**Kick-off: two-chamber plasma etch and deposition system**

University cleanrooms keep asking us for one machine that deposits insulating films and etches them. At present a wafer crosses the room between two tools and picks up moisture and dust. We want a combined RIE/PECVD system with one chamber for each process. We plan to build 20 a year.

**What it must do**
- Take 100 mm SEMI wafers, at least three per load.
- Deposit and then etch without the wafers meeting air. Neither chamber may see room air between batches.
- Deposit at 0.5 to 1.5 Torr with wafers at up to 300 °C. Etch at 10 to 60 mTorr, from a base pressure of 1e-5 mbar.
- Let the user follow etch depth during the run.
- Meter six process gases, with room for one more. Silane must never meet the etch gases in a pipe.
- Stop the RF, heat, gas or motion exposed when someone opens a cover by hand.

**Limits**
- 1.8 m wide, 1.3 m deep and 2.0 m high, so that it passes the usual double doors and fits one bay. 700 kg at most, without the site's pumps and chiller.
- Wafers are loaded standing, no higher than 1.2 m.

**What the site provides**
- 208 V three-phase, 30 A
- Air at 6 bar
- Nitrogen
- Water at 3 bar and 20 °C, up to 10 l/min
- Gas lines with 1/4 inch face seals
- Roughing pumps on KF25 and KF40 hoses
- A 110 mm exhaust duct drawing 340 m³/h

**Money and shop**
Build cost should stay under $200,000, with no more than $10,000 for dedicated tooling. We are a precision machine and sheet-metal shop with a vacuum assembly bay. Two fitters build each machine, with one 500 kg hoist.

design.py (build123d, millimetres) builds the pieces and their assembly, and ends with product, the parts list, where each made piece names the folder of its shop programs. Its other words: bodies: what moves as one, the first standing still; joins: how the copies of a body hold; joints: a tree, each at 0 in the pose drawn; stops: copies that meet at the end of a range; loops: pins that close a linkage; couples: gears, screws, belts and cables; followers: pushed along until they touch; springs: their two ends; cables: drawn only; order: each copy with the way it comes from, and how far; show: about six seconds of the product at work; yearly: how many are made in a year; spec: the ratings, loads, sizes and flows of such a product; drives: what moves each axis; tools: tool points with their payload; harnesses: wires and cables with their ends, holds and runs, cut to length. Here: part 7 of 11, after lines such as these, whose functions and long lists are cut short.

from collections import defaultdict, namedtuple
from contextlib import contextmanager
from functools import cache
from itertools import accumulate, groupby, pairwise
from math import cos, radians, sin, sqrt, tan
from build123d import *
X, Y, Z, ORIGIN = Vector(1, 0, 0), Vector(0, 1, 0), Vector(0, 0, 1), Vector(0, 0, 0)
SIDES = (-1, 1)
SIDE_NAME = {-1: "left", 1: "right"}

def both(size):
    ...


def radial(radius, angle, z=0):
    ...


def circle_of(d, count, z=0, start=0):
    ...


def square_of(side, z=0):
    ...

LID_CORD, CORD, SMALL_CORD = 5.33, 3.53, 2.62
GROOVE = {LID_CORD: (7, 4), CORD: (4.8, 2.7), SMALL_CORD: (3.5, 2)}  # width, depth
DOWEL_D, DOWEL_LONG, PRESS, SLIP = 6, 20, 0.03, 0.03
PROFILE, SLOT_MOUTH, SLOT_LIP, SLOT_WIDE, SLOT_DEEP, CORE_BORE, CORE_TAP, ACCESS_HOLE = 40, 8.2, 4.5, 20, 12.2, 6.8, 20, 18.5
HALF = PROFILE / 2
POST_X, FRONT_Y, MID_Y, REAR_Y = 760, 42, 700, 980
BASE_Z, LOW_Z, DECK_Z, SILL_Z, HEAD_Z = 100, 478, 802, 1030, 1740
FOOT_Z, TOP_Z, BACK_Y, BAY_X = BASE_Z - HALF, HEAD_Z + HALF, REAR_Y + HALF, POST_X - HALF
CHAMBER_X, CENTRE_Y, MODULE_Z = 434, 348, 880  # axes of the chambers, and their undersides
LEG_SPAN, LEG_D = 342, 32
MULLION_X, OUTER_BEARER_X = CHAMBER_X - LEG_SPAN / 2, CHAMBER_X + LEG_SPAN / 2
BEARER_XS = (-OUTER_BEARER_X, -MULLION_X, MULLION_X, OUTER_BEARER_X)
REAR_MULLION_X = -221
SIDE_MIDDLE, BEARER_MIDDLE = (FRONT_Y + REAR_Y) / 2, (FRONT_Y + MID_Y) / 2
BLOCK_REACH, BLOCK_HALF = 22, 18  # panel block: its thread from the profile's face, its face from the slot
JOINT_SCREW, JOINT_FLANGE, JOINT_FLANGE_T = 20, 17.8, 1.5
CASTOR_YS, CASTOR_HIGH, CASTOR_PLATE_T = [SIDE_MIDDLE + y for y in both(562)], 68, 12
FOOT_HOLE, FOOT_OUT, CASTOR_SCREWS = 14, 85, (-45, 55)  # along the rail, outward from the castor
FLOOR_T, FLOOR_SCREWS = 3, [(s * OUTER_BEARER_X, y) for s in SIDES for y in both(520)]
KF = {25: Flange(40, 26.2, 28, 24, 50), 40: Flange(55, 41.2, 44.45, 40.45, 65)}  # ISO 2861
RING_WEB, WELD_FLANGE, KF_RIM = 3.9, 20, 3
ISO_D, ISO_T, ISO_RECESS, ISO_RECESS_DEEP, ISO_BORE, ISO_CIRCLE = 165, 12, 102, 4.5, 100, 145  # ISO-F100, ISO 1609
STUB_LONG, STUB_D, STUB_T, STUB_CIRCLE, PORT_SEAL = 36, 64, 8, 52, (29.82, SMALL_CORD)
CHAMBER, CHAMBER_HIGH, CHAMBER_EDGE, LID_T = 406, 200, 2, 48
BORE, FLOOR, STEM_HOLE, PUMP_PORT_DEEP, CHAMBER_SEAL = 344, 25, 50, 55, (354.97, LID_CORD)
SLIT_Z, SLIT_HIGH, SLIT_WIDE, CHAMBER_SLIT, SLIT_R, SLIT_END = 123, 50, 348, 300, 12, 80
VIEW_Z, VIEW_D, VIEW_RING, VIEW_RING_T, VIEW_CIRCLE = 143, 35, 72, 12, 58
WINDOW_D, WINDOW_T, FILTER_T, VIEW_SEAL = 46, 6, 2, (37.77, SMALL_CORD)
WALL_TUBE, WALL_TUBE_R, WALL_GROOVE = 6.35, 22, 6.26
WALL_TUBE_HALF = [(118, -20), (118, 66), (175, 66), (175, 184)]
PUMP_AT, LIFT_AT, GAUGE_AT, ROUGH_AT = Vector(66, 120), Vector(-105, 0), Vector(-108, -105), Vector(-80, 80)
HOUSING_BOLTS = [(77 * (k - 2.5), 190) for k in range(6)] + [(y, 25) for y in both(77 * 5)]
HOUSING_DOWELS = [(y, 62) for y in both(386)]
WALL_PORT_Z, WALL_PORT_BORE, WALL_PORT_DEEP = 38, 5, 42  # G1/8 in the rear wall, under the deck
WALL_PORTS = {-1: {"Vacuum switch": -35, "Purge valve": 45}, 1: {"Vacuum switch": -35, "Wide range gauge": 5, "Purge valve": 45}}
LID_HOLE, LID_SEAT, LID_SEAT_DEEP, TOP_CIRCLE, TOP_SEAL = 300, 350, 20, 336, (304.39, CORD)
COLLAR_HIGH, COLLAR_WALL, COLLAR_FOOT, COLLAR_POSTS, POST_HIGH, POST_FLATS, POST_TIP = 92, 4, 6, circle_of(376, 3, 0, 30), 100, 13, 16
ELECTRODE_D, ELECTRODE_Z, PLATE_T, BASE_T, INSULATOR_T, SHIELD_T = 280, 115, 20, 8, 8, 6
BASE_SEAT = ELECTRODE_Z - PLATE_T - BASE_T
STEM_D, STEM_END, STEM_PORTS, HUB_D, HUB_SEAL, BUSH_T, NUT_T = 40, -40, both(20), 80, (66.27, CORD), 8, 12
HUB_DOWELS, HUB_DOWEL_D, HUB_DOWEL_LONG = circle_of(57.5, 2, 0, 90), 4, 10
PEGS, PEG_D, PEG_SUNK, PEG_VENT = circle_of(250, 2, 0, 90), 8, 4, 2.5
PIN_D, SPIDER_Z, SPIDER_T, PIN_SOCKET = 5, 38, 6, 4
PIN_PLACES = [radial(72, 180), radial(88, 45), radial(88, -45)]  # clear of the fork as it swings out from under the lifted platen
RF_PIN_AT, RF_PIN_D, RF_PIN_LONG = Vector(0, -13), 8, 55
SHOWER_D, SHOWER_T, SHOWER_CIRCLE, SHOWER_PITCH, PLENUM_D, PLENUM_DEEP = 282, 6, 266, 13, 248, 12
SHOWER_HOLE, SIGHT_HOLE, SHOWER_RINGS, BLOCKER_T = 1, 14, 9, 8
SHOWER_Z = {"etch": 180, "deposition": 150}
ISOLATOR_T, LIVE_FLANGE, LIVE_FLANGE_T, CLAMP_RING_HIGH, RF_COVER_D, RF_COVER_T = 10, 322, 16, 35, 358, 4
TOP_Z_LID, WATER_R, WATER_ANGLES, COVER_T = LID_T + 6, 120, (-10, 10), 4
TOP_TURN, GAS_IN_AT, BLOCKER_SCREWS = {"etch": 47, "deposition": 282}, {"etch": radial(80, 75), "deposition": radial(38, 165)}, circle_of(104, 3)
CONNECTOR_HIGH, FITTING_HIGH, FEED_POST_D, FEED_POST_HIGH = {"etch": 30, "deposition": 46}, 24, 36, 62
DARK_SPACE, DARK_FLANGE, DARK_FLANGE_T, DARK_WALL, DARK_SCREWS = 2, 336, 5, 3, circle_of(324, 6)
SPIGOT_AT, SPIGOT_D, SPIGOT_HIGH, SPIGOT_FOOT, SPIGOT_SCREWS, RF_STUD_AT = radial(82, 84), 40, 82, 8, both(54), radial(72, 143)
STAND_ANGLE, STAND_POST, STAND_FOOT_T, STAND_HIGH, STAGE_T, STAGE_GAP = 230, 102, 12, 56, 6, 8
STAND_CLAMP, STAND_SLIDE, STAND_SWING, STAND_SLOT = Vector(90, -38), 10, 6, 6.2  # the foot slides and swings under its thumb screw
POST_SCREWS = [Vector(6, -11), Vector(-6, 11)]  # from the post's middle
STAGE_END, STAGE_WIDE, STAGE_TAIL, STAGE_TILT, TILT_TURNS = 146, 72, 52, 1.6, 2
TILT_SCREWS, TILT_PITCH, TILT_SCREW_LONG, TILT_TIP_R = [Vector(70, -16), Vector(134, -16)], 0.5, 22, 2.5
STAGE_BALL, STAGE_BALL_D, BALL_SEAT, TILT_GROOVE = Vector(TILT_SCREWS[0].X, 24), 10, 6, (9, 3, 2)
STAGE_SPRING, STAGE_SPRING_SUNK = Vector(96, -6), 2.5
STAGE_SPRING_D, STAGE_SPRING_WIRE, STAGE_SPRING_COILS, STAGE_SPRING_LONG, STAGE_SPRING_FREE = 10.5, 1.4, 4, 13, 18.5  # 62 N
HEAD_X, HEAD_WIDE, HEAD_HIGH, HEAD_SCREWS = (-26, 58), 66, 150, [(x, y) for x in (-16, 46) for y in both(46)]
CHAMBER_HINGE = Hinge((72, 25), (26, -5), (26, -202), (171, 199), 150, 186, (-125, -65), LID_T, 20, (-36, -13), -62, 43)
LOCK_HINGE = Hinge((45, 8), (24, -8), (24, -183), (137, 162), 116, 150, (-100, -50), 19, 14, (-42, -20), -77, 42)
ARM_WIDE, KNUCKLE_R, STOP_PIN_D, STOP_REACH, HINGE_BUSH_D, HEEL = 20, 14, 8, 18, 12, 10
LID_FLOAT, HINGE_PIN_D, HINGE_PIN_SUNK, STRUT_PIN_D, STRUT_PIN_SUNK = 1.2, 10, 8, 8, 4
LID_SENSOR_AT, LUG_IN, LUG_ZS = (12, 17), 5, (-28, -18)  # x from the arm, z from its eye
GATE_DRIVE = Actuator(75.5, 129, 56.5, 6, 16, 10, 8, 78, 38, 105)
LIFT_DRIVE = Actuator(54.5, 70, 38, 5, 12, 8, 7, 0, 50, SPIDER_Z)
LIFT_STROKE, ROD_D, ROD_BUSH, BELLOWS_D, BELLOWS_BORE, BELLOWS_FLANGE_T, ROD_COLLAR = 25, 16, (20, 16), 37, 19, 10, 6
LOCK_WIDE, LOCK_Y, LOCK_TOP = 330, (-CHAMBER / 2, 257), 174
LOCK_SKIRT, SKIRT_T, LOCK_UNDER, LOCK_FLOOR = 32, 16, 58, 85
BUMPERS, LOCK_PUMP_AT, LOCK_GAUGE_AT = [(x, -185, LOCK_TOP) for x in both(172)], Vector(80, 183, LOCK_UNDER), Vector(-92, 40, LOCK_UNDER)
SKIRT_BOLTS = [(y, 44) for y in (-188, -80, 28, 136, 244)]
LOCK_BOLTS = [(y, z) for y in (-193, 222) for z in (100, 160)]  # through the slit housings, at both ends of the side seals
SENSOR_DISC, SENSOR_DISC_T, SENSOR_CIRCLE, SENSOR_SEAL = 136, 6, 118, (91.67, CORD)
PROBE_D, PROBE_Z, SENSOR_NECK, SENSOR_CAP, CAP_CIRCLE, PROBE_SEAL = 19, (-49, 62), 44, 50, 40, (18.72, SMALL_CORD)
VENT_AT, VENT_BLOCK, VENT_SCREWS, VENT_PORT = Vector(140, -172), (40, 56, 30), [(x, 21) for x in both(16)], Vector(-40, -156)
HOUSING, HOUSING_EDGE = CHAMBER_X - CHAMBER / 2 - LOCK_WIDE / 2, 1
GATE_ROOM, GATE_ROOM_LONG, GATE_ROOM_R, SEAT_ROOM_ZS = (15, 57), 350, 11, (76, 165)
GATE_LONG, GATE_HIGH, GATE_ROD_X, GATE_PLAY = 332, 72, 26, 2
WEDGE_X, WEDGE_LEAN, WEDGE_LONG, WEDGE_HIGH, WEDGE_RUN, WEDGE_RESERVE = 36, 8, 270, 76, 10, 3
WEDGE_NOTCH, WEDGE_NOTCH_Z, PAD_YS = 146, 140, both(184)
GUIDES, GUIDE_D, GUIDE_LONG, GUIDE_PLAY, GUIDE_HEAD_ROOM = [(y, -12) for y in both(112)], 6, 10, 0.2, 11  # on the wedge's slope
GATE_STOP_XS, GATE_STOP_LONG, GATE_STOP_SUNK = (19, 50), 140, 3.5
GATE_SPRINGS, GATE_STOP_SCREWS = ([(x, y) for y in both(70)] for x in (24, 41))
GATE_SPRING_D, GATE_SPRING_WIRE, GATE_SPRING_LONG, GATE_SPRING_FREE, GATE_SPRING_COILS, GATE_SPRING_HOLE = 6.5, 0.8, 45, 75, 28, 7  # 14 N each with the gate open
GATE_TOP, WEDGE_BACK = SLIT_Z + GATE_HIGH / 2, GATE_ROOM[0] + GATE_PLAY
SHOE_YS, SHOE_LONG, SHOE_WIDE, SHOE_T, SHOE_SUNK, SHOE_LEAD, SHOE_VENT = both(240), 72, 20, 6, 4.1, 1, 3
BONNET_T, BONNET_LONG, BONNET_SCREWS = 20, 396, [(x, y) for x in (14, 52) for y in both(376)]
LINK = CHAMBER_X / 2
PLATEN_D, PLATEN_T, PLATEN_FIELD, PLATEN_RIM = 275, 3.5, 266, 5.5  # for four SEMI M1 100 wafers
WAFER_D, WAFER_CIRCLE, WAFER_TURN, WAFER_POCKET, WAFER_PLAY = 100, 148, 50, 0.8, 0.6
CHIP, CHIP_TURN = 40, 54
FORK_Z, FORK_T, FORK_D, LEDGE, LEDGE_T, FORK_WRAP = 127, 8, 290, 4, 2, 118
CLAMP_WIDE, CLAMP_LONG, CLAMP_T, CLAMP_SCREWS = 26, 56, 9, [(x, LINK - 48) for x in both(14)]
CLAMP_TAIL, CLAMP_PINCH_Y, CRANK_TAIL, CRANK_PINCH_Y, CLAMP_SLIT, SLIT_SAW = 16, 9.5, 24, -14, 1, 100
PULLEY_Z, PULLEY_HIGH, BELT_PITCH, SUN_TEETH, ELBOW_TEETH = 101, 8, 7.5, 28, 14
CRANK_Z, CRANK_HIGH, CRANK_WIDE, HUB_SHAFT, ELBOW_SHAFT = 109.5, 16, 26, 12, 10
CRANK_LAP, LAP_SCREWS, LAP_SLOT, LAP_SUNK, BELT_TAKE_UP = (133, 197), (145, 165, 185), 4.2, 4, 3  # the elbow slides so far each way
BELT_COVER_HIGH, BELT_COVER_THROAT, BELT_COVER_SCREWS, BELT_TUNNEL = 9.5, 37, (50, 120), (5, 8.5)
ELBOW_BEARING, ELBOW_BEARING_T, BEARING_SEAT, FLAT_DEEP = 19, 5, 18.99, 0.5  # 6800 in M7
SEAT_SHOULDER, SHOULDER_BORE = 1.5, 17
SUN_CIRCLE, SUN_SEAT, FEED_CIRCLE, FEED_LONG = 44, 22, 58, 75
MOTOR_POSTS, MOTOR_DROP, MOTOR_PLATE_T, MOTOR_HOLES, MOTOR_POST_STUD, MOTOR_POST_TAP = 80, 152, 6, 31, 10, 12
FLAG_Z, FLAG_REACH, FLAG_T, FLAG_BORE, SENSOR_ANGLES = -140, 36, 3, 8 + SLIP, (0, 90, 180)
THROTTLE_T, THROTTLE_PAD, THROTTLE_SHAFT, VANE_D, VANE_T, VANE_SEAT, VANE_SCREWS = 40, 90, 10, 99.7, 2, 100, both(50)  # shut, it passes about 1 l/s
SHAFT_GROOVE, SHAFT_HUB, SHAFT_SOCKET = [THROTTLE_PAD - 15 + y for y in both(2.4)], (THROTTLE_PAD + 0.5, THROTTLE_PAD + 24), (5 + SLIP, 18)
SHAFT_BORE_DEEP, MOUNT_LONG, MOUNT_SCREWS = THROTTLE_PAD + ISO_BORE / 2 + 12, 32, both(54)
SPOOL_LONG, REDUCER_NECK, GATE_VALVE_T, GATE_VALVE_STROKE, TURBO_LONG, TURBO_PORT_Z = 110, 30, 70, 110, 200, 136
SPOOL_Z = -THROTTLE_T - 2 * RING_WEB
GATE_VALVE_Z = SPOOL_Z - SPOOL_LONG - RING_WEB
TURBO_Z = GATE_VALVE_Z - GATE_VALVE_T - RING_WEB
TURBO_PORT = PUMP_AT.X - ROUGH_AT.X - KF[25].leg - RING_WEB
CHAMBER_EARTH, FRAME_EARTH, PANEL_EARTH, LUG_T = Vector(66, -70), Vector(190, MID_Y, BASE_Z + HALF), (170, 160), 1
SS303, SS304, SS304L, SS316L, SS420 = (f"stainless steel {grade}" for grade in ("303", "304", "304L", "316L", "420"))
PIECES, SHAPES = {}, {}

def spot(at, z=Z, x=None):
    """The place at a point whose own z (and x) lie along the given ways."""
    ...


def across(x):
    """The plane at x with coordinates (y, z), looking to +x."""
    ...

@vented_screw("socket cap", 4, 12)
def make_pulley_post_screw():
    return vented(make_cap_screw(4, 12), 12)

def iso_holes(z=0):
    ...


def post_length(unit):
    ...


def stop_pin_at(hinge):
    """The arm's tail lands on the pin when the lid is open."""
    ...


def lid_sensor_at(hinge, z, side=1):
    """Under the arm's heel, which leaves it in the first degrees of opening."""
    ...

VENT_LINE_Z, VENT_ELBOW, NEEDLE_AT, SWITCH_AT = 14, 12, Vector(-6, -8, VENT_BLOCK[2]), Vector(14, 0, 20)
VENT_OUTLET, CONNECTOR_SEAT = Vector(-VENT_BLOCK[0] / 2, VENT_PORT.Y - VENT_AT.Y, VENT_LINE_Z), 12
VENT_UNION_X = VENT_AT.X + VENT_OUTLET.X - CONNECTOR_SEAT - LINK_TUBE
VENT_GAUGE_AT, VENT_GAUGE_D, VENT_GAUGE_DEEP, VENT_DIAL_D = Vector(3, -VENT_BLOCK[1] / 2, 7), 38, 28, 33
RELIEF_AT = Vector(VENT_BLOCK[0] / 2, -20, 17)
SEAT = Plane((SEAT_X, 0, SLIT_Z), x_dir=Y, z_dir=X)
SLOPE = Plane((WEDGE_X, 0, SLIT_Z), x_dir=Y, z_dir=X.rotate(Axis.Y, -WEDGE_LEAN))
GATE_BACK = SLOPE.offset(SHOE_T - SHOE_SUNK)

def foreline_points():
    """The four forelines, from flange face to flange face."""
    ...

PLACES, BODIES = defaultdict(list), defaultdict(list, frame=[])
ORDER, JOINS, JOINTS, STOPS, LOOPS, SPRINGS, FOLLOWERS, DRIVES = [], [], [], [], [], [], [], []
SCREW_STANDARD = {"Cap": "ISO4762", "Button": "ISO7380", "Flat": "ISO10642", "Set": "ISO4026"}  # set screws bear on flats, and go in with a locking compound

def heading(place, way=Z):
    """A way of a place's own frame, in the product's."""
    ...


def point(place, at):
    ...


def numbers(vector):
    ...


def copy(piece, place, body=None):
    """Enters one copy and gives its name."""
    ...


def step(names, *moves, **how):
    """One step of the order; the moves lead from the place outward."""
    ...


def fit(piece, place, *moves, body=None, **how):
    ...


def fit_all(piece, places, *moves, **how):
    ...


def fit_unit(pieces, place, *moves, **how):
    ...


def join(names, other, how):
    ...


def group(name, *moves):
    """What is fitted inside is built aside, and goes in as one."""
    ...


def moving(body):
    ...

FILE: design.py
def screws(kind, d, length, points, out, place=Location(), clear=2, then=()):
    """Screws whose heads bear at points of a place, on a face that looks along out; clear and then: the rest of their way out."""
    piece = f"{kind} screw M{d}x{length}"
    PIECES[piece] = {"bought": f"{SCREW_STANDARD[kind]} M{d}x{length}", "material": SS304, "finish": "stainless"}
    return screw_in(piece, points, out, place, length + clear, *then)


def screw_in(piece, points, out, place, travel, *then):
    return fit_all(piece, [place * spot(at, out) for at in points], heading(place, out) * travel, *then)


def o_ring(seal, place, z=0, out=1):
    """Lays a round O-ring in the groove that seal_groove cuts."""
    piece = "O-ring {:g}x{:g}".format(*seal)
    PIECES[piece] = {"bought": "ORING {:g}x{:g}".format(*seal), "material": "rubber FKM", "finish": "black rubber"}
    return fit(piece, place * Pos(0, 0, z + out * (seal[1] / 2 - GROOVE[seal[1]][1])), heading(place) * out * 10)


def joint(name, kind, on, at, axis, span=None, **more):
    JOINTS.append({"name": name, "type": kind, "on": on, "moves": name, "at": numbers(at), "axis": numbers(axis), **({"range": list(span)} if span else {}), **more})


def stop(name, at, *between):
    STOPS.append({"joint": name, "at": at, "between": list(between)})


def drive(name, by, rated, peak, speed):
    DRIVES.append({"joint": name, "by": by, "rated": rated, "peak": peak, "speed": speed, "brake": False})


def copies(piece, shape):
    return [place * shape for place in PLACES[piece]]


# ---- Frame
MEMBERS = []


def member(piece, middle, x, y, move, ends=SIDES):
    """A profile, with the nuts and blocks that are slid into it first. Gives the screws that its ends take."""
    place, length = spot(middle, x.cross(y), x), SHAPES[piece]().bounding_box().size.Z
    with group(f"{piece.lower()} {len(PLACES[piece]) + 1}", *([move] if move else [])) as steps:
        MEMBERS.append((fit(piece, place), place.position, heading(place), length, steps))
    return [(point(place, Z * end * (length / 2 + SLOT_LIP)), heading(place) * end) for end in ends]


def bolt_up(ends, *then):
    faces = defaultdict(list)
    for at, out in ends:
        faces[tuple(numbers(out)), round(at.dot(out))].append(at)
    for (out, _), heads in faces.items():
        screw_in("Joint screw", heads, Vector(out), Location(), JOINT_SCREW + PROFILE, *then)


def in_slot(piece, at, out, x=None, sunk=0):
    """Slides a piece along the slot that lies under a point of the frame's face."""
    for name, middle, along, length, steps in MEMBERS:
        off = Vector(at) - out * HALF - middle
        if off.cross(along).length < 0.01 and off.length < length / 2:
            if len(steps) == 1:
                steps.append({"put": [], "from": numbers(along), "travel": round(length)})
            steps[1]["put"].append(copy(piece, spot(Vector(at) - out * sunk, out, x or along), "frame"))
            return steps[1]["put"][-1], name
    raise ValueError(f"no slot at {at}")


def frame_screws(points, out, grip, kind="Button", d=5, length=12, **way):
    """Screws through grip mm into slot nuts, at points of the frame's face."""
    for at in points:
        join(*in_slot("Slot nut" if d == 5 else "Large slot nut", at, out, sunk=SLOT_LIP), "clamp")
    return screws(kind, d, length, [Vector(at) + out * grip for at in points], out, **way)


def block_screws(seats, grip):
    """Screws from the rear into panel blocks; seats: (point of the frame's face, the way it looks)."""
    for at, out in seats:
        join(*in_slot("Panel block", at, out, Y), "clamp")
    screws("Button", 5, 12, [Vector(at) + out * BLOCK_REACH + Y * (BLOCK_HALF + grip) for at, out in seats], Y)


def fit_frame():
    rise = Z * 60
    outward = {(1, 1): (X, Y), (-1, 1): (Y, -X), (-1, -1): (-X, -Y), (1, -1): (-Y, X)}
    side_holes = {1: (X, -Z), -1: (-Z, -X)}

    def deck(z, up):
        ends = member("Cross rail", (0, MID_Y, z), Y, up, rise if ORDER else None)
        for x in BEARER_XS:
            ends += member("Bearer", (x, BEARER_MIDDLE, z), Z, X, rise)
        ends += member("Cross rail", (0, FRONT_Y, z), -Y, up, rise)
        for s in SIDES:
            piece, holes = ("Base rail", (X * s, Z * -s)) if z == BASE_Z else ("Side rail", side_holes[s])
            ends += member(piece, (s * POST_X, SIDE_MIDDLE, z), *holes, X * s * 60)
        return ends

    ends = deck(BASE_Z, -Z)
    for s in SIDES:
        member("Front post", (s * POST_X, FRONT_Y, (BASE_Z + DECK_Z) / 2), *outward[s, -1], rise)
        member("Rear post", (s * POST_X, REAR_Y, (BASE_Z + HEAD_Z) / 2), *outward[s, 1], rise)
    bolt_up(ends + member("Long rail", (0, REAR_Y, BASE_Z), Y, Z, Y * 60))
    plates = [Pos(s * POST_X, y, FOOT_Z - CASTOR_PLATE_T / 2) * Rot(0, 0, turn) for s in SIDES for y, turn in zip(CASTOR_YS, (180, 0))]
    fit_all("Castor plate", plates, -rise)
    frame_screws([point(p, Y * y) + Z * CASTOR_PLATE_T / 2 for p in plates for y in CASTOR_SCREWS], -Z, CASTOR_PLATE_T, "Cap", 8, 22)
    for plate in plates:
        fit_unit(("Castor fork", "Castor wheel"), plate * Pos(0, 0, -CASTOR_PLATE_T / 2), -rise)
    fit_all("Levelling foot", [plate * Pos(0, FOOT_OUT, -plate.position.Z) for plate in plates], -rise)
    fit("Floor plate", Pos(0, BEARER_MIDDLE, BASE_Z + HALF), Z * 60, Z * 700, Y * -700)
    frame_screws([(x, y + BEARER_MIDDLE, BASE_Z + HALF) for x, y in FLOOR_SCREWS], Z, FLOOR_T)
    ends = [end for s in SIDES for y in (FRONT_Y, MID_Y) for end in member("Mullion", (s * MULLION_X, y, (BASE_Z + DECK_Z) / 2), X, Y, rise)]
    ends += deck(DECK_Z, Z)
    for s in SIDES:
        bolt_up(member("Gas box post", (s * POST_X, MID_Y, (DECK_Z + HALF + TOP_Z) / 2), *outward[s, -1], rise, (-1,)), X * s * 60)
        for z in (SILL_Z, HEAD_Z):
            ends += member("Short rail", (s * POST_X, (MID_Y + REAR_Y) / 2, z), Z, X, X * s * 60)
    for z in (SILL_Z, HEAD_Z):
        ends += member("Long rail", (0, MID_Y, z), Y, Z, Y * -60)
    for piece, z in (("Sill rail", SILL_Z), ("Head rail", HEAD_Z)):
        ends += member(piece, (0, REAR_Y, z), Y, Z, Y * 60)
    ends += member("Rear mullion", (REAR_MULLION_X, REAR_Y, (LOW_Z + SILL_Z) / 2), X, Y, Y * 60, (1,))
    bolt_up(ends + member("Gas box mullion", (0, REAR_Y, (SILL_Z + HEAD_Z) / 2), X, Y, Y * 60))


def fit_low_rail():
    """It closes the frame behind the forelines."""
    bolt_up(member("Low rail", (0, REAR_Y, LOW_Z), Y, Z, Y * 60) + [(Vector(REAR_MULLION_X, REAR_Y, LOW_Z + HALF - SLOT_LIP), -Z)])


# ---- Chambers
PROCESS = {-1: "deposition", 1: "etch"}


def chamber_place(s):
    return spot((s * CHAMBER_X, CENTRE_Y, MODULE_Z), Z, X * s)


def top_place(s):
    return Pos(s * CHAMBER_X, CENTRE_Y, MODULE_Z + CHAMBER_HIGH + TOP_Z_LID) * Rot(0, 0, TOP_TURN[PROCESS[s]])


def gas_inlet(s):
    return point(top_place(s), GAS_IN_AT[PROCESS[s]] + Z * CONNECTOR_HIGH[PROCESS[s]])


def wall_port(s, face, end):
    """An end of the tube in a chamber's front (-1) or rear (1) wall."""
    x, z = WALL_TUBE_HALF[0]
    return Vector(s * CHAMBER_X + end * x, CENTRE_Y + face * (CHAMBER - WALL_TUBE) / 2, MODULE_Z + z)


def fit_viewport(place):
    o_ring(VIEW_SEAL, place)
    fit("Window", place, heading(place) * 20)
    fit("Ultraviolet filter", place * Pos(0, 0, WINDOW_T), heading(place) * 20)
    fit("Viewport ring", place, heading(place) * 20)
    screws("Cap", 4, 16, circle_of(VIEW_CIRCLE, 4, VIEW_RING_T - 4, 45), Z, place)


def fit_actuator(kind, unit, place, seat, body, span, newtons):
    """Bush, bellows with rod, posts and cylinder under a seat. Gives the rod."""
    down, face = Z * -(unit.reach + 30), -BELLOWS_FLANGE_T - post_length(unit)
    collar = place * Pos(0, 0, -BELLOWS_FLANGE_T - unit.bellows)
    join(fit("Rod bush", place, Z * -30), seat, "press")
    with group(body + " bellows", down):
        rod = fit(kind + " rod", place, body=body)
        bellows = fit(kind + " bellows", collar, Z * 200)
        join(fit(kind + " flange", place, -down), bellows, "weld")
        o_ring(PORT_SEAL, place)
    fit_all(kind + " post", [place * Location(at) for at in square_of(unit.holes, -BELLOWS_FLANGE_T)], Z * -30)
    cylinder = step([copy(kind + " cylinder", spot(point(place, Z * face), Z, -X)), copy(kind + " piston", collar * Pos(0, 0, -ROD_COLLAR), body)], Z * -120)
    screws("Cap", unit.screw, 10 * round(unit.length / 10 + 1.2), square_of(unit.holes, face - unit.length), -Z, place)
    SPRINGS.append({"copy": bellows, "from": [body, numbers(collar.position)], "to": ["frame", numbers(collar.position + Z * unit.bellows)]})
    joint(body, "slide", "frame", place.position, Z, span)
    drive(body, cylinder, newtons, newtons, span[1] - span[0])
    return rod


def fit_brackets(kind, hinge, rear, guarded):
    """rear: the middle of the body's rear top edge; guarded: the side of the lid's interlock switch. Gives a stop pin."""
    for s in SIDES:
        bracket = fit(f"{SIDE_NAME[s].title()} {kind} bracket", rear, Y * 2, Z * 260)
        pin = fit("Stop pin", rear * spot(stop_pin_at(hinge) + X * s * (hinge.bracket_x[0] + 14), X * -s), X * -s * 20)
        join(pin, bracket, "press")
    screws("Cap", 8, 35, [(s * hinge.bolt_x, 20, z) for s in SIDES for z in hinge.bolts], Y, rear)
    fit("Lid switch", rear * Location(lid_sensor_at(hinge, LUG_ZS[0], guarded)), Z * -20, X * guarded * -50)
    return pin


def fit_arms(kind, hinge, rear, screw, length):
    for s in SIDES:
        arm = fit(f"{kind.title()} hinge arm", rear * Pos(s * (hinge.arm_x + ARM_WIDE / 2)), Z * 60)
        fit("Hinge bush", rear * spot((s * hinge.bracket_x[0], *hinge.axis), X * -s), X * s * 20)
    screws("Cap", screw, length, [(s * (hinge.arm_x + ARM_WIDE / 2), y, hinge.lid_t + hinge.arm_t - screw) for s in SIDES for y in hinge.screws], Z, rear)
    return arm


def hang_lid(name, hinge, rear):
    kind = name.split()[0]
    joint(name, "hinge", "frame", point(rear, (0, *hinge.axis)), -X, (0, hinge.swing))
    lid = JOINTS[-1]
    for s in SIDES:
        tube, rod = (f"{name} {SIDE_NAME[s]} strut {part}" for part in ("tube", "rod"))
        eye, anchor = (point(rear, (s * (hinge.arm_x - 6), *at)) for at in (hinge.eye, hinge.anchor))
        fit("Hinge pin", rear * spot((s * (hinge.bracket_x[0] + HINGE_PIN_SUNK), *hinge.axis), X * -s), X * -s * 48)
        lid["holds_by"] = step([copy(f"{kind.title()} strut tube", Location(eye), tube), copy(f"{kind.title()} strut rod", spot(anchor, -Z, X), rod)], X * -s * 3, Z * 260)
        for at, body in ((eye, name), (anchor, "frame")):
            fit("Strut pin", spot(at + X * s * (6 + STRUT_PIN_SUNK), X * -s), X * -s * 29, body=body)
        joint(rod, "hinge", "frame", anchor, X)
        joint(tube, "slide", rod, eye, Z)
        LOOPS.append({"between": [tube, name], "at": numbers(eye), "axis": numbers(X)})


def fit_chamber(s):
    """Body, lift, lower electrode, viewport, wall tubes and stubs. Gives the body."""
    place, lift = chamber_place(s), PROCESS[s] + " lift"
    at_z = lambda z: place * Pos(0, 0, z)
    body = fit(PROCESS[s].title() + " chamber", place)
    for side in SIDES:
        tube = fit("Wall tube", place * Pos(0, side * (CHAMBER - WALL_TUBE) / 2), heading(place, Y * side * 20))
        join(tube, body, "press")  # into a bed of heat-conducting epoxy
        join(fit_all("Tube union", [Location(wall_port(s, s * side, end)) for end in SIDES], Z * -20), tube, "crimp")  # the nut swages a ferrule onto the tube
    join(fit_all("Housing dowel", [place * spot(((DOWEL_LONG - CHAMBER) / 2, y, z), -X) for y, z in HOUSING_DOWELS], X * -s * 20), body, "press")
    fit_viewport(place * spot((0, -s * CHAMBER / 2, VIEW_Z), Y * -s, X))
    join(o_ring(CHAMBER_SEAL, place, CHAMBER_HIGH), body, "rests")
    for at in (GAUGE_AT, ROUGH_AT):
        fit_stub(place * Location(at))
    fit_actuator("Lift", LIFT_DRIVE, place * Location(LIFT_AT), body, lift, (0, LIFT_STROKE), 750)
    with moving(lift):
        spider = fit("Lift spider", at_z(SPIDER_Z), Z * CHAMBER_HIGH)
        screw_in("Spider screw", [LIFT_AT + Z * (SPIDER_Z + SPIDER_T)], Z, place, 20)
    join(fit_all("Hub dowel", [at_z(FLOOR - HUB_DOWEL_LONG / 2 - 1) * Location(at) for at in HUB_DOWELS], Z * CHAMBER_HIGH), body, "press")
    with group(PROCESS[s] + " electrode", Z * (CHAMBER_HIGH + 50)):
        plate = fit("Pedestal plate" if s < 0 else "Electrode plate", at_z(BASE_SEAT + BASE_T))
        if s < 0:
            fit("Pedestal heater", at_z(BASE_SEAT + BASE_T), Z * -20)  # in a bed of heat-transfer cement
        with group(PROCESS[s] + " stem", Z * -160):
            base = fit("Pedestal base" if s < 0 else "Electrode base", at_z(BASE_SEAT))
            join(fit("Pedestal stem" if s < 0 else "Electrode stem", at_z(BASE_SEAT), Z * -20), base, "weld")  # electron beam
        join(base, plate, "weld")  # electron beam, on bare metal with 4047 foil between: round the rim and the pins' holes, and along the channel; anodising follows
        if s < 0:
            fit("Pedestal thermocouple", at_z(BASE_SEAT + BASE_T), Z * -160)
        else:
            with group("electrode insulator", Z * -140):
                fit("Electrode insulator", at_z(BASE_SEAT - INSULATOR_T))
                o_ring(HUB_SEAL, place, BASE_SEAT)
            with group("ground shield", Z * -170):
                fit("Ground shield", at_z(FLOOR))
                o_ring(HUB_SEAL, place, BASE_SEAT - INSULATOR_T)
                fit_all("Electrode peg", [at_z(BASE_SEAT - INSULATOR_T - PEG_SUNK) * Location(at) for at in PEGS], Z * 50)
        o_ring(HUB_SEAL, place, FLOOR, -1)
    fit("Stem bush", place, Z * -70)
    fit("Stem nut", at_z(-BUSH_T), Z * -50)
    with moving(lift):  # the pins drop in through the clamped electrode
        join(fit_all("Lift pin", [at_z(SPIDER_Z + SPIDER_T - PIN_SOCKET) * Location(at) for at in PIN_PLACES], Z * CHAMBER_HIGH), spider, "rests")
    for piece, x in WALL_PORTS[s].items():
        fit(piece, spot(point(place, (x, s * CHAMBER / 2, WALL_PORT_Z)), Y, X), Y * 20)
    if s > 0:
        fit_all("Water fitting", [place * spot((x, 0, STEM_END), -Z, Y) for x in STEM_PORTS], Z * -20)
        fit("RF pin", at_z(STEM_END) * Location(RF_PIN_AT), Z * -20)
    else:
        TAGS["chamber PE"], = screws("Button", 5, 8, [CHAMBER_EARTH - Z * LUG_T], -Z, place)
    return body


def fit_endpoint(top):
    """The foot sets the spot on the chip; the two tilt screws bring the reflected beam back into the lens."""
    stand = top * Rot(0, 0, STAND_ANGLE - TOP_TURN["etch"])
    floor = STAND_HIGH + STAGE_T
    deck, ball = floor + STAGE_GAP, point(stand, STAGE_BALL + Z * (floor + STAGE_GAP / 2))
    seat = point(stand, STAGE_SPRING + Z * (deck + STAGE_T - STAGE_SPRING_SUNK))
    in_groove = TILT_TIP_R - sqrt(TILT_TIP_R ** 2 - TILT_GROOVE[1] ** 2 / 4)
    tips = {f"{name} tilt screw": point(stand, at + Z * (floor - sunk)) for name, at, sunk in zip(("front", "rear"), TILT_SCREWS, (in_groove, 0))}
    with group("endpoint post", Z * 40), moving("endpoint stand"):
        foot = fit("Stand foot", stand)
        fit("Stand post", stand * Pos(STAND_POST, 0, STAND_FOOT_T), Z * 20)
        screws("Flat", 6, 20, [at + X * STAND_POST for at in POST_SCREWS], -Z, stand)
    clamp = fit("Stand screw", stand * Location(STAND_CLAMP + Z * STAND_FOOT_T), Z * 70)
    with moving("endpoint stand"):
        base = fit("Stage base", stand * Pos(0, 0, STAND_HIGH), Z * 20)
        screws("Flat", 6, 20, [at + (STAND_POST, 0, floor) for at in POST_SCREWS], Z, stand)
        fit("Stage ball", Location(ball), Z * 20, body="endpoint pitch")
    with group("endpoint head", Z * 80), moving("endpoint roll"):
        plate = fit("Stage plate", stand * Pos(0, 0, deck))
        adjusters = {name: fit("Tilt screw", Location(tip), Z * 30, body=name) for name, tip in tips.items()}
        fit("Endpoint head", stand * Pos(0, 0, deck + STAGE_T), Z * 70)
        screws("Cap", 4, 12, [(*at, deck) for at in HEAD_SCREWS], -Z, stand)
    with moving("endpoint stand"):
        spring = fit("Stage spring", Location(seat), Z * 40)
        screws("Cap", 6, 30, [seat + Z * STAGE_SPRING_LONG], Z)
    SPRINGS.append({"copy": spring, "from": ["endpoint roll", numbers(seat)], "to": ["endpoint stand", numbers(seat + Z * STAGE_SPRING_LONG)]})
    joint("endpoint stand", "turn-slide", "etch lid", point(stand, STAND_CLAMP + Z * STAND_FOOT_T / 2), heading(stand, X), about=numbers(Z),
          range={"slide": both(STAND_SLIDE), "turn": both(STAND_SWING)}, holds_by=[clamp, foot])
    for name, on, pivot, screw, toward in (("endpoint pitch", "endpoint stand", TILT_SCREWS[0], "rear tilt screw", -1), ("endpoint roll", "endpoint pitch", TILT_SCREWS[1], "front tilt screw", 1)):
        joint(name, "hinge", on, ball, heading(stand, pivot - STAGE_BALL).normalized(), both(2 * STAGE_TILT))  # about the line from the ball to the other screw's tip
        FOLLOWERS.append({"joint": name, "between": [adjusters[screw], base], "toward": toward})
    for name, tip in tips.items():
        joint(name, "screw", "endpoint roll", tip + Z * (STAGE_GAP + STAGE_T / 2), Z, both(2 * 360 * TILT_TURNS), pitch=TILT_PITCH, holds_by=[adjusters[name], plate])


def fit_chamber_lid(s, body):
    process, top = PROCESS[s], top_place(s)
    name, under = process + " lid", Pos(s * CHAMBER_X, CENTRE_Y, MODULE_Z + CHAMBER_HIGH)
    rear, shower = under * Pos(0, CHAMBER / 2), SHOWER_Z[process] - CHAMBER_HIGH - TOP_Z_LID
    pin = fit_brackets("chamber", CHAMBER_HINGE, rear, -s)
    fit("Position sensor", rear * Location(lid_sensor_at(CHAMBER_HINGE, -HEEL - 1, s)), Z * 60)
    fit("Sensor nut", rear * Location(lid_sensor_at(CHAMBER_HINGE, LUG_ZS[1], s)) * Rot(0, 0, 30), Z * 20)
    with group(name, Z * 120), moving(name):
        lid = fit(name.capitalize(), under)
        o_ring(TOP_SEAL, under, LID_T - LID_SEAT_DEEP)
        if s < 0:
            fit("Lid isolator", under * Pos(0, 0, LID_T - LID_SEAT_DEEP), Z * 80)
        with group(process + " top electrode", Z * 120):
            electrode = fit(process.title() + " top electrode", top)
            join(fit("Channel cover", top, Z * 20), electrode, "weld")  # electron beam
            if s < 0:
                o_ring(TOP_SEAL, top, -LIVE_FLANGE_T, -1)
                fit("Blocker plate", top * Pos(0, 0, shower + SHOWER_T + PLENUM_DEEP), Z * -30)
                screw_in("Blocker screw", [at + Z * (shower + SHOWER_T + PLENUM_DEEP - BLOCKER_T) for at in BLOCKER_SCREWS], -Z, top, 20)
            else:
                join(fit("Sight tube", top * Pos(0, 0, shower + SHOWER_T), Z * -30), electrode, "press")
            fit(process.title() + " showerhead", top * Pos(0, 0, shower), Z * -20)
            screw_in("Showerhead screw", circle_of(SHOWER_CIRCLE, 6, shower), -Z, top, 20)
        fit_all("Water fitting", [top * Location(radial(WATER_R, angle)) for angle in WATER_ANGLES], Z * 20)
        fit("Gas break" if s < 0 else "Gas connector", top * Location(GAS_IN_AT[process]), Z * 20)
        fit_hose_end(gas_inlet(s), Z)
        if s < 0:
            fit("Dark space shield", under, Z * -60)
            screw_in("Showerhead screw", [at - Z * DARK_FLANGE_T for at in DARK_SCREWS], -Z, under, 60)
            fit("Clamp ring", top, Z * 60)
            fit("RF screen", under * Pos(0, 0, LID_T), Z * 60)
            fit("RF feed post", top * Location(RF_STUD_AT), Z * 20)
            spigot = fit("Duct spigot", top * Location(SPIGOT_AT), Z * 20)
            screws("Cap", 5, 16, [SPIGOT_AT + (x, 0, SPIGOT_FOOT) for x in SPIGOT_SCREWS], Z, top)
            fit("Collar", under * Pos(0, 0, LID_T), Z * 100)
            fit_all("Collar post", [under * Location(at + Z * (LID_T + COLLAR_FOOT)) for at in COLLAR_POSTS], Z * 120)
            fit("RF cover", top * Pos(0, 0, CLAMP_RING_HIGH), Z * 80)
            screws("Cap", 6, 80, circle_of(TOP_CIRCLE, 6, CLAMP_RING_HIGH + RF_COVER_T, 30), Z, top)
            fit("Feed post nut", top * Location(RF_STUD_AT + Z * (CLAMP_RING_HIGH + RF_COVER_T)), Z * 30)
            join(fit("Duct clamp", Location(point(top, SPIGOT_AT + Z * SPIGOT_HIGH)), Z * 20), spigot, "clamp")  # the duct's cuff lies between them
        else:
            screws("Cap", 6, 30, circle_of(TOP_CIRCLE, 6, -7, 30), Z, top)
            fit_viewport(top)
            fit_endpoint(top)
        arm = fit_arms("chamber", CHAMBER_HINGE, rear, 8, 25)
    hang_lid(name, CHAMBER_HINGE, rear)
    stop(name, 0, lid, body)
    stop(name, CHAMBER_HINGE.swing, arm, pin)


# ---- Slit valves and load lock
LOCK = Pos(0, CENTRE_Y, MODULE_Z)
LOCK_REAR, LOCK_LID_TOP = LOCK * Pos(0, LOCK_Y[1], LOCK_TOP), LOCK * Pos(0, 0, LOCK_TOP + LOCK_HINGE.lid_t)
GATES_OPEN = {f"{process} gate": -GATE_DRIVE.out for process in PROCESS.values()}


def housing_place(s):
    return spot((s * LOCK_WIDE / 2, CENTRE_Y, MODULE_Z), Z, X * s)


def fit_gate(s, housing):
    """The wedge on its rod, and the gate on the wedge. Gives the gate."""
    place, name = housing_place(s), PROCESS[s] + " gate"
    plate, normal, foot = name + " plate", heading(place, SLOPE.z_dir), GATE_TOP - GATE_SPRING_LONG
    with moving(name):
        with group(name + " wedge", Z * 30):
            wedge = fit("Gate wedge", place)
            join(fit_all("Gate shoe", [place * spot((WEDGE_BACK + SHOE_SUNK, y, SLIT_Z), -X, Z) for y in SHOE_YS], X * -s * 10), wedge, "press")
            join(fit_all("Gate shoe", [place * SLOPE.location * spot((y, 0, -SHOE_SUNK), Z, Y) for y in PAD_YS], normal * 10), wedge, "press")
        screw_in("Wedge screw", [(GATE_ROD_X, 0, WEDGE_NOTCH_Z)], Z, place, 70)  # with the wedge set parallel to the bonnet
        springs = fit_all("Gate spring", [place * Pos(*at, foot) for at in GATE_SPRINGS], Z * 50)
    with moving(plate):
        with group(plate, normal * 30):
            gate = fit("Gate", place)
            fit("Gate seal", place * SEAT.location, in_place="opened")
        guides = screw_in("Gate guide", GUIDES, -Z, place * GATE_BACK.location, 30)
        bar = fit("Gate stop", place * Pos(0, 0, GATE_TOP), Z * 40)
        screw_in("Gate stop screw", [(*at, SEAT_ROOM_ZS[1] - GATE_STOP_SUNK) for at in GATE_STOP_SCREWS], Z, place, 15)
    for spring, at in zip(springs, GATE_SPRINGS):
        SPRINGS.append({"copy": spring, "from": [name, numbers(point(place, (*at, foot)))], "to": [plate, numbers(point(place, (*at, GATE_TOP)))]})
    joint(plate, "slide", name, point(place, GATE_BACK.origin), heading(place, SLOPE.y_dir), (0, WEDGE_RUN))
    stop(plate, WEDGE_RUN, guides[0], wedge)
    FOLLOWERS.append({"joint": plate, "between": [bar, housing], "toward": 1})
    return gate


def fit_slit_valve(s):
    """It comes square onto the lock's side. Gives the gate."""
    place, name = housing_place(s), PROCESS[s] + " gate"
    with group(PROCESS[s] + " slit valve", X * s * 60):
        housing = fit(SIDE_NAME[s].title() + " slit housing", place)
        with group(name, Z * -180):
            bonnet = fit("Bonnet", place)
            fit("Bonnet seal", place, Z * 10)
            fit_actuator("Gate", GATE_DRIVE, place * Pos(GATE_ROD_X, 0, -BONNET_T), bonnet, name, (-GATE_DRIVE.out, 0), 1850)
            gate = fit_gate(s, housing)
        screws("Cap", 6, 30, [(*at, -BONNET_T) for at in BONNET_SCREWS], -Z, place)
        fit("Chamber side seal", place * across(HOUSING).location, X * s * 10)
        sunk = GROOVE[CORD][1] - CORD / 2
        fit("Lock side seal", LOCK * across(s * (LOCK_WIDE / 2 + sunk) + sunk).location, X * -s * 10)
    screws("Cap", 6, 70, [(s * (LOCK_WIDE / 2 + HOUSING - 7), y, z) for y, z in LOCK_BOLTS], X * s, LOCK)
    screws("Cap", 6, 25, [(s * (LOCK_WIDE / 2 - SKIRT_T), y, z) for y, z in SKIRT_BOLTS], X * -s, LOCK)
    return gate

def fit_shuttle():
    under, elbow = LOCK * Pos(0, 0, LOCK_UNDER), LOCK * Pos(0, LINK)
    motor = under * Pos(0, 0, -MOTOR_DROP - MOTOR_PLATE_T)
    fit("Pulley post", LOCK * Pos(0, 0, LOCK_FLOOR), Z * 100)
    screw_in("Pulley post screw", circle_of(SUN_CIRCLE, 3, LOCK_FLOOR + 6), Z, LOCK, 20)
    fit("Fixed pulley", LOCK * Pos(0, 0, PULLEY_Z), Z * 100)
    screws("Set", 4, 6, [(0, FLAT_DEEP - SUN_SEAT / 2 - 6, PULLEY_Z + PULLEY_HIGH / 2)], -Y, LOCK, clear=22)
    with group("feedthrough", Z * -100):
        _, shaft = step([copy("Feedthrough housing", under), copy("Feedthrough shaft", under, "shuttle")])
        o_ring(PORT_SEAL, under)
    screws("Cap", 5, 20, circle_of(FEED_CIRCLE, 4, -10), -Z, under)
    fit_all("Motor post", [under * Location(at) for at in square_of(MOTOR_POSTS)], Z * -30)
    with group("shuttle motor", Z * -80):
        fit("Motor plate", under * Pos(0, 0, -MOTOR_DROP))
        parts = step([copy("Shuttle motor", motor), copy("Shuttle motor shaft", motor, "shuttle")], Z * -50)
        screws("Cap", 3, 10, square_of(MOTOR_HOLES, MOTOR_PLATE_T), Z, motor)
        fit_all("Position sensor", [under * Location(radial(FLAG_REACH, angle, FLAG_Z - 1)) for angle in SENSOR_ANGLES], Z * -30)
        fit_all("Sensor nut", [motor * Location(radial(FLAG_REACH, angle, -4)) for angle in SENSOR_ANGLES], Z * -30)
        with moving("shuttle"):
            fit("Sensor flag", under * Pos(0, 0, FLAG_Z), Z * 40)
            screws("Set", 4, 6, [(0, FLAT_DEEP - 10, FLAG_Z + 6)], -Y, under)
            coupling = fit("Shuttle coupling", under * Pos(0, 0, FLAG_Z + 10), Z * 30)
    screws("Cap", 6, 16, square_of(MOTOR_POSTS), -Z, motor)
    join([shaft, parts[1]], coupling, "clamp")
    crank = fit("Crank", LOCK * Pos(0, 0, CRANK_Z), Z * 90, body="shuttle")
    with group("crank head", Z * 90):
        head = fit("Crank head", LOCK * Pos(0, 0, CRANK_Z), body="shuttle")
        bearing = lambda z: step([copy("Elbow outer ring", elbow * Pos(0, 0, z), "shuttle"), copy("Elbow inner ring", elbow * Pos(0, 0, z), "forearm")], Z * 20)
        rings = [bearing(CRANK_Z + SEAT_SHOULDER)]
        fit("Bearing spacer", elbow * Pos(0, 0, CRANK_Z + SEAT_SHOULDER + ELBOW_BEARING_T), Z * 20, body="shuttle")
        rings.append(bearing(CRANK_Z + CRANK_HIGH - ELBOW_BEARING_T))
        with group("elbow shaft", Z * -50), moving("forearm"):
            wheel = elbow * Pos(0, 0, PULLEY_Z) * Rot(0, 0, 90)
            pivot = fit("Elbow shaft", wheel)
            fit("Elbow pulley", wheel, Z * -20)
            screws("Set", 4, 6, [(0, FLAT_DEEP - ELBOW_SHAFT / 2 - 6, PULLEY_HIGH / 2)], -Y, wheel, clear=10)
        for outer, inner in rings:
            join(outer, head, "press")
            join(inner, pivot, "press")
    join(crank, shaft, "clamp")
    with moving("shuttle"):
        screws("Cap", 5, 20, [(CRANK_WIDE / 2 - 5, CRANK_PINCH_Y, CRANK_Z + CRANK_HIGH / 2)], X, LOCK, clear=8)
        fit("Shuttle belt", LOCK * Pos(0, 0, PULLEY_Z), in_place="wound")  # over both pulleys with the head slid in; the head is then pulled out with 140 N and screwed down
        screws("Cap", 4, 12, [(0, y, CRANK_Z + CRANK_HIGH - LAP_SUNK) for y in LAP_SCREWS], Z, LOCK)
        fit("Belt cover", LOCK * Pos(0, 0, CRANK_Z), Z * -8.7, Y * 28, X * 80, Z * 100)
        screws("Cap", 4, 20, [(0, y, CRANK_Z + CRANK_HIGH - LAP_SUNK) for y in BELT_COVER_SCREWS], Z, LOCK)
    with moving("forearm"):
        fit("Fork", LOCK * Pos(0, 0, FORK_Z), X * 36, Z * 70, turn={"at": numbers(point(LOCK, Y * 28)), "axis": numbers(Z), "angle": 90})  # it goes in sideways, and turns in the slits
        join(fit("Fork clamp", elbow * Pos(0, 0, FORK_Z), Z * 70), pivot, "clamp")
        screws("Cap", 4, 12, [(*at, FORK_Z + FORK_T + CLAMP_T - 4) for at in CLAMP_SCREWS], Z, LOCK)
        screws("Cap", 4, 20, [(CLAMP_WIDE / 2 - 5, CLAMP_PINCH_Y, FORK_Z + (FORK_T + CLAMP_T) / 2)], X, elbow, clear=8)
    joint("shuttle", "hinge", "frame", point(LOCK, Z * CRANK_Z), -Z, (-90, 90), after=GATES_OPEN)
    joint("forearm", "hinge", "shuttle", point(elbow, Z * CRANK_Z), Z, (-180, 180))
    drive("shuttle", parts, 6, 9, 30)


def fit_vacuum_module():
    """Lock, slit valves and chambers are bolted face to face on the bench, and lowered onto the legs as one, on a spreader and the chambers' eye bolts.
    Gives the lock, a stop pin of its hinge, the chambers, and what the three pump lines start at."""
    feet = {s: [point(chamber_place(s), at) for at in square_of(LEG_SPAN, DECK_Z + HALF - MODULE_Z)] for s in SIDES}
    fit_all("Chamber leg", [Location(at) for s in SIDES for at in feet[s]], Z * 20)
    with group("vacuum module", Z * 450):
        lock, bodies, ports = fit("Lock body", LOCK), {}, {}
        for s in SIDES:
            gate = fit_slit_valve(s)
            with group(PROCESS[s] + " chamber", X * s * 60):
                bodies[s] = fit_chamber(s)
                ports[s] = fit_ports(s)
            screws("Cap", 6, 70, [(7, y, z) for y, z in HOUSING_BOLTS], -X, housing_place(s), clear=12)
            stop(PROCESS[s] + " gate plate", 0, gate, bodies[s])
        for at in (LOCK_PUMP_AT, LOCK_GAUGE_AT):
            fit_stub(LOCK * Location(at))
        on_stub("Pirani gauge", point(LOCK, LOCK_GAUGE_AT), Y)
        valve = on_stub("KF25 valve", point(LOCK, LOCK_PUMP_AT), -Y)
        fit_shuttle()
        join(fit("Lock seal", LOCK * Pos(0, 0, LOCK_TOP), Z * 10), lock, "rests")
        join(fit_all("Lid bumper", [LOCK * Location(at) for at in BUMPERS], Z * 15), lock, "press")
        pin = fit_brackets("lock", LOCK_HINGE, LOCK_REAR, -1)
    for s in SIDES:
        screws("Cap", 8, 110, [at - Z * PROFILE for at in feet[s]], -Z, clear=120)
    return lock, pin, bodies, (ports[-1][0], ports[1][1], valve)


def fit_platen():
    joint("platen", "slide", "forearm", point(LOCK, Z * FORK_Z), Z, (0, ELECTRODE_Z - 1 + LIFT_STROKE - FORK_Z - LEDGE_T), lifts_off=True)
    with moving("platen"):
        seat = LOCK * Pos(0, 0, FORK_Z + LEDGE_T)
        platen = fit("Platen", seat, Z * 70)
        cover = fit("Platen cover", seat * Pos(0, 0, PLATEN_T), Z * 70)
        join(cover, platen, "rests")
        join(fit("Witness chip", seat * Pos(0, 0, PLATEN_T + WAFER_POCKET) * Rot(0, 0, CHIP_TURN), Z * 70), cover, "rests")
    FOLLOWERS.append({"joint": "platen", "between": [platen, "Fork-1", *(f"Lift pin-{k + 1}" for k in range(len(PLACES["Lift pin"])))], "toward": -1})


def fit_lock_lid(body, pin):
    name, top = "lock lid", LOCK_LID_TOP
    with group(name, Z * 80), moving(name):
        lid = fit("Lock lid", LOCK * Pos(0, 0, LOCK_TOP))
        with group("sensor port", Z * 20):
            fit("Sensor port", top)
            o_ring(SENSOR_SEAL, top, 0, -1)
            o_ring(PROBE_SEAL, top, SENSOR_NECK - 1.4)
        screws("Flat", 4, 12, circle_of(SENSOR_CIRCLE, 4, SENSOR_DISC_T, 45), Z, top)
        fit("Wafer sensor", top, Z * 110)
        screws("Cap", 4, 40, circle_of(CAP_CIRCLE, 4, SENSOR_NECK + 6, 20), Z, top)
        elbow = fit("Vent elbow", top * Location(VENT_PORT), Z * 20)
        tube = fit("Vent tube", top * spot(VENT_PORT + (VENT_ELBOW, 0, VENT_LINE_Z), X), X * 20)
        line = top * spot((VENT_UNION_X, VENT_PORT.Y, VENT_LINE_Z), X)
        union = fit("Tube union", line, X * 20)
        stub = fit("Link tube", line, X * 20)
        with group("vent valve", X * 60):
            fit("Vent valve", top * Location(VENT_AT))
            connector = fit("Vent connector", top * spot(VENT_AT + VENT_OUTLET, -X), X * -20)
            join(*fit_unit(("Vent gauge", "Vent gauge pointer"), top * spot(VENT_AT + VENT_GAUGE_AT, -Y, X), Y * -20), "press")
            fit("Relief valve", top * spot(VENT_AT + RELIEF_AT, X, -Y) * Rot(0, 0, 16), X * 20)
        join([elbow, union], tube, "crimp")  # nuts and ferrules
        join([union, connector], stub, "crimp")
        screws("Cap", 4, 40, [VENT_AT + (*at, VENT_BLOCK[2]) for at in VENT_SCREWS], Z, top)
        needle = top * Location(VENT_AT + NEEDLE_AT)
        *packing, _ = step([copy("Needle knob", needle, "vent needle"), copy("Needle valve", needle), copy("Needle valve body", needle)], Z * 20)
        fit_unit(("Atmosphere switch", "Atmosphere switch base"), top * Location(VENT_AT + NEEDLE_AT + SWITCH_AT), X * 20)
        arm = fit_arms("lock", LOCK_HINGE, LOCK_REAR, 6, 16)
    hang_lid(name, LOCK_HINGE, LOCK_REAR)
    joint("vent needle", "hinge", name, point(needle, Z * 67), Z, holds_by=packing)  # it also rises on its fine thread
    stop(name, 0, lid, body)
    stop(name, LOCK_HINGE.swing, arm, pin)


# ---- Pumping
STUBS = {}


def fit_stub(place):
    with group(f"port stub {len(PLACES['Port stub']) + 1}", Z * -40):
        STUBS[tuple(numbers(place.position))] = fit("Port stub", place)
        o_ring(PORT_SEAL, place)
    screws("Cap", 5, 16, circle_of(STUB_CIRCLE, 3, -STUB_T), -Z, place)


@contextmanager
def kf_joint(size, face, out, lugs, first, *away, seal="ring"):
    """A centring ring on the face of a first part, then what is fitted inside, then the clamp. Gives the mate's face and a list for the mate."""
    middle, pair = spot(face + out * RING_WEB / 2, out, lugs), [first]
    fit(f"KF{size} {seal}", middle, out * 10, *away)
    yield face + out * RING_WEB, pair
    for half, s in (("clamp", 1), ("clamp jaw", -1)):
        join(pair, fit(f"KF{size} {half}", middle, heading(middle, Y) * s * (KF[size].outer / 2 + 2), *away), "clamp")


def on_stub(piece, seat, lugs=-Y):
    """Hangs a gauge or valve under a stub; a gauge has a baffle over its mouth, and a valve's side port looks to the rear."""
    with kf_joint(25, seat - Z * STUB_LONG, -Z, lugs, STUBS[tuple(numbers(seat))], seal="baffle ring" if piece.endswith("gauge") else "ring") as (face, pair):
        pair.append(fit(piece, spot(face, -Z, Y), Z * -20))
    return pair[1]


def fit_foreline(name, size, *moves):
    points = foreline_points()[name]
    with group(name.lower(), *moves):
        tube = fit(name, Location(points[0]))
        outs = [(points[end] - points[inner]).normalized() for end, inner in ((0, 1), (-1, -2))]
        flanges = [fit(f"KF{size} flange", spot(at, out), out * 20) for at, out in zip((points[0], points[-1]), outs)]
        join(flanges, tube, "weld")  # TIG, full penetration
    return flanges


def to_rear(name, size, source):
    with kf_joint(size, foreline_points()[name][0] - Y * RING_WEB, Y, -Z, source, Z * -120) as (_, pair):
        pair.append(fit_foreline(name, size, Y * 800)[0])


def fit_throttle(s):
    place, name = chamber_place(s) * Location(PUMP_AT) * Pos(0, 0, -RING_WEB - THROTTLE_T / 2), PROCESS[s] + " throttle"
    motor, out = place * spot(Y * (THROTTLE_PAD + MOUNT_LONG), -Y, X), Y * s
    with group(name, Z * -30):
        fit("Throttle body", place)
        with moving(name):
            with group(name + " shaft", out * 160):
                fit("Throttle shaft", place)
                fit("Throttle seal", place * spot(Y * sum(SHAFT_GROOVE) / 2, Y), in_place="opened")
            fit("Throttle vane", place, Z * 30)
            screw_in("Vane screw", [(0, y, VANE_T / 2) for y in VANE_SCREWS], Z, place, 8)
        with group(name + " motor", out * 40):
            fit("Throttle mount", motor)
            parts = step([copy("Throttle motor", motor), copy("Throttle motor shaft", motor, name)], out * 30)
            screws("Cap", 3, 10, square_of(MOTOR_HOLES, MOTOR_PLATE_T), Z, motor)
        screws("Cap", 4, 40, [X * x for x in MOUNT_SCREWS], -Z, motor)
        with moving(name):
            screws("Set", 4, 6, [(0, THROTTLE_PAD + 16, 8)], Z, place)
    joint(name, "hinge", "frame", place.position, Y, (0, 90))
    drive(name, parts, 0.4, 0.5, 90)


def pump_port(s, z):
    return chamber_place(s) * Location(PUMP_AT + Z * z)


def iso_screws(length, z, out, place, split, *aside):
    """The eight screws of a flange, four from each side of its tube."""
    for s in SIDES:
        screws("Cap", 8, length, [at for at in iso_holes(z) if s * at.dot(split) > 0], out, place, then=[heading(place, split) * s * far for far in aside])


def fit_ports(s):
    """Throttle, spool, gauges and roughing valve under a chamber. Gives the spool and what hangs on the roughing port."""
    fit("ISO100 ring", pump_port(s, -RING_WEB / 2), Z * -20)
    fit_throttle(s)
    fit("ISO100 ring", pump_port(s, SPOOL_Z + RING_WEB / 2), Z * -20)
    spool = fit("Pump spool" if s > 0 else "Pump reducer", pump_port(s, SPOOL_Z), Z * -60)
    iso_screws(70, -ISO_T, -Z, pump_port(s, SPOOL_Z), X, 50)
    on_stub(PROCESS[s].title() + " gauge", point(chamber_place(s), GAUGE_AT), Y * -s)
    return spool, on_stub("KF25 valve" if s > 0 else "Pirani gauge", point(chamber_place(s), ROUGH_AT), Y * s)


def fit_turbo(rough):
    valve_top, inlet = pump_port(1, GATE_VALVE_Z), pump_port(1, TURBO_Z)
    with group("turbo stack", Z * -20, X * 400):
        valve = step([copy("Gate valve body", valve_top), copy("Gate valve plate", valve_top, "gate valve")])
        fit("ISO100 ring", valve_top * Pos(0, 0, RING_WEB / 2), Z * 20)
        fit("ISO100 screen ring", inlet * Pos(0, 0, RING_WEB / 2), Z * -20)
        turbo = step([copy("Turbo case", inlet), copy("Turbo rotor", inlet, "turbo rotor")], Z * -20)
        iso_screws(25, -ISO_T, -Z, inlet, X)
        with kf_joint(25, point(inlet, (-TURBO_PORT, 0, -TURBO_PORT_Z)), -X, -Z, turbo[0]) as (face, backing):
            outlet = face + (-KF[25].leg, KF[25].leg, 0)
            backing.append(fit("KF25 valve", spot(outlet, -Y, X), X * -20))
    iso_screws(25, RING_WEB + ISO_T, Z, valve_top, Y)
    joint("gate valve", "slide", "frame", point(valve_top, Z * -GATE_VALVE_T / 2), Y, (0, GATE_VALVE_STROKE))
    joint("turbo rotor", "hinge", "frame", point(inlet, Z * -165), Z)
    drive("gate valve", valve, 700, 700, 110)
    drive("turbo rotor", turbo, 0.025, 0.05, 360000)
    line = foreline_points()["Roughing line"]
    with kf_joint(25, line[0] - Y * RING_WEB, Y, -Z, rough, Z * -135) as (_, upper), kf_joint(25, outlet, Y, -Z, backing[1]) as (face, lower), group("roughing branch", Y * 10, Z * -100):
        middle = face + Y * KF[25].leg
        lower.append(fit("KF25 cross", Location(middle)))
        with kf_joint(25, middle + Z * KF[25].leg, Z, -X, lower[1]) as (foot, flexible):
            flexible.append(fit("KF25 bellows", Location(foot), Z * 20))
        with kf_joint(25, line[-1] - Z * RING_WEB, Z, -X, flexible[1]) as (_, branch):
            for pair, flange in zip((upper, branch), fit_foreline("Roughing line", 25, Z * 20)):
                pair.append(flange)
    to_rear("Etch foreline", 25, lower[1])
    with kf_joint(25, middle - Z * KF[25].leg, -Z, X, lower[1]) as (face, pair):
        pair.append(fit("Pirani gauge", spot(face, -Z, Y), Z * -20))


def fit_pumping(reducer, rough, lock_valve):
    with kf_joint(40, pump_port(-1, SPOOL_Z - SPOOL_LONG).position, -Z, -Y, reducer) as (face, pair):
        pair.append(fit("KF40 valve", spot(face, -Z, Y), Z * -20))
    to_rear("Deposition foreline", 40, pair[1])
    fit_turbo(rough)
    to_rear("Lock foreline", 25, lock_valve)
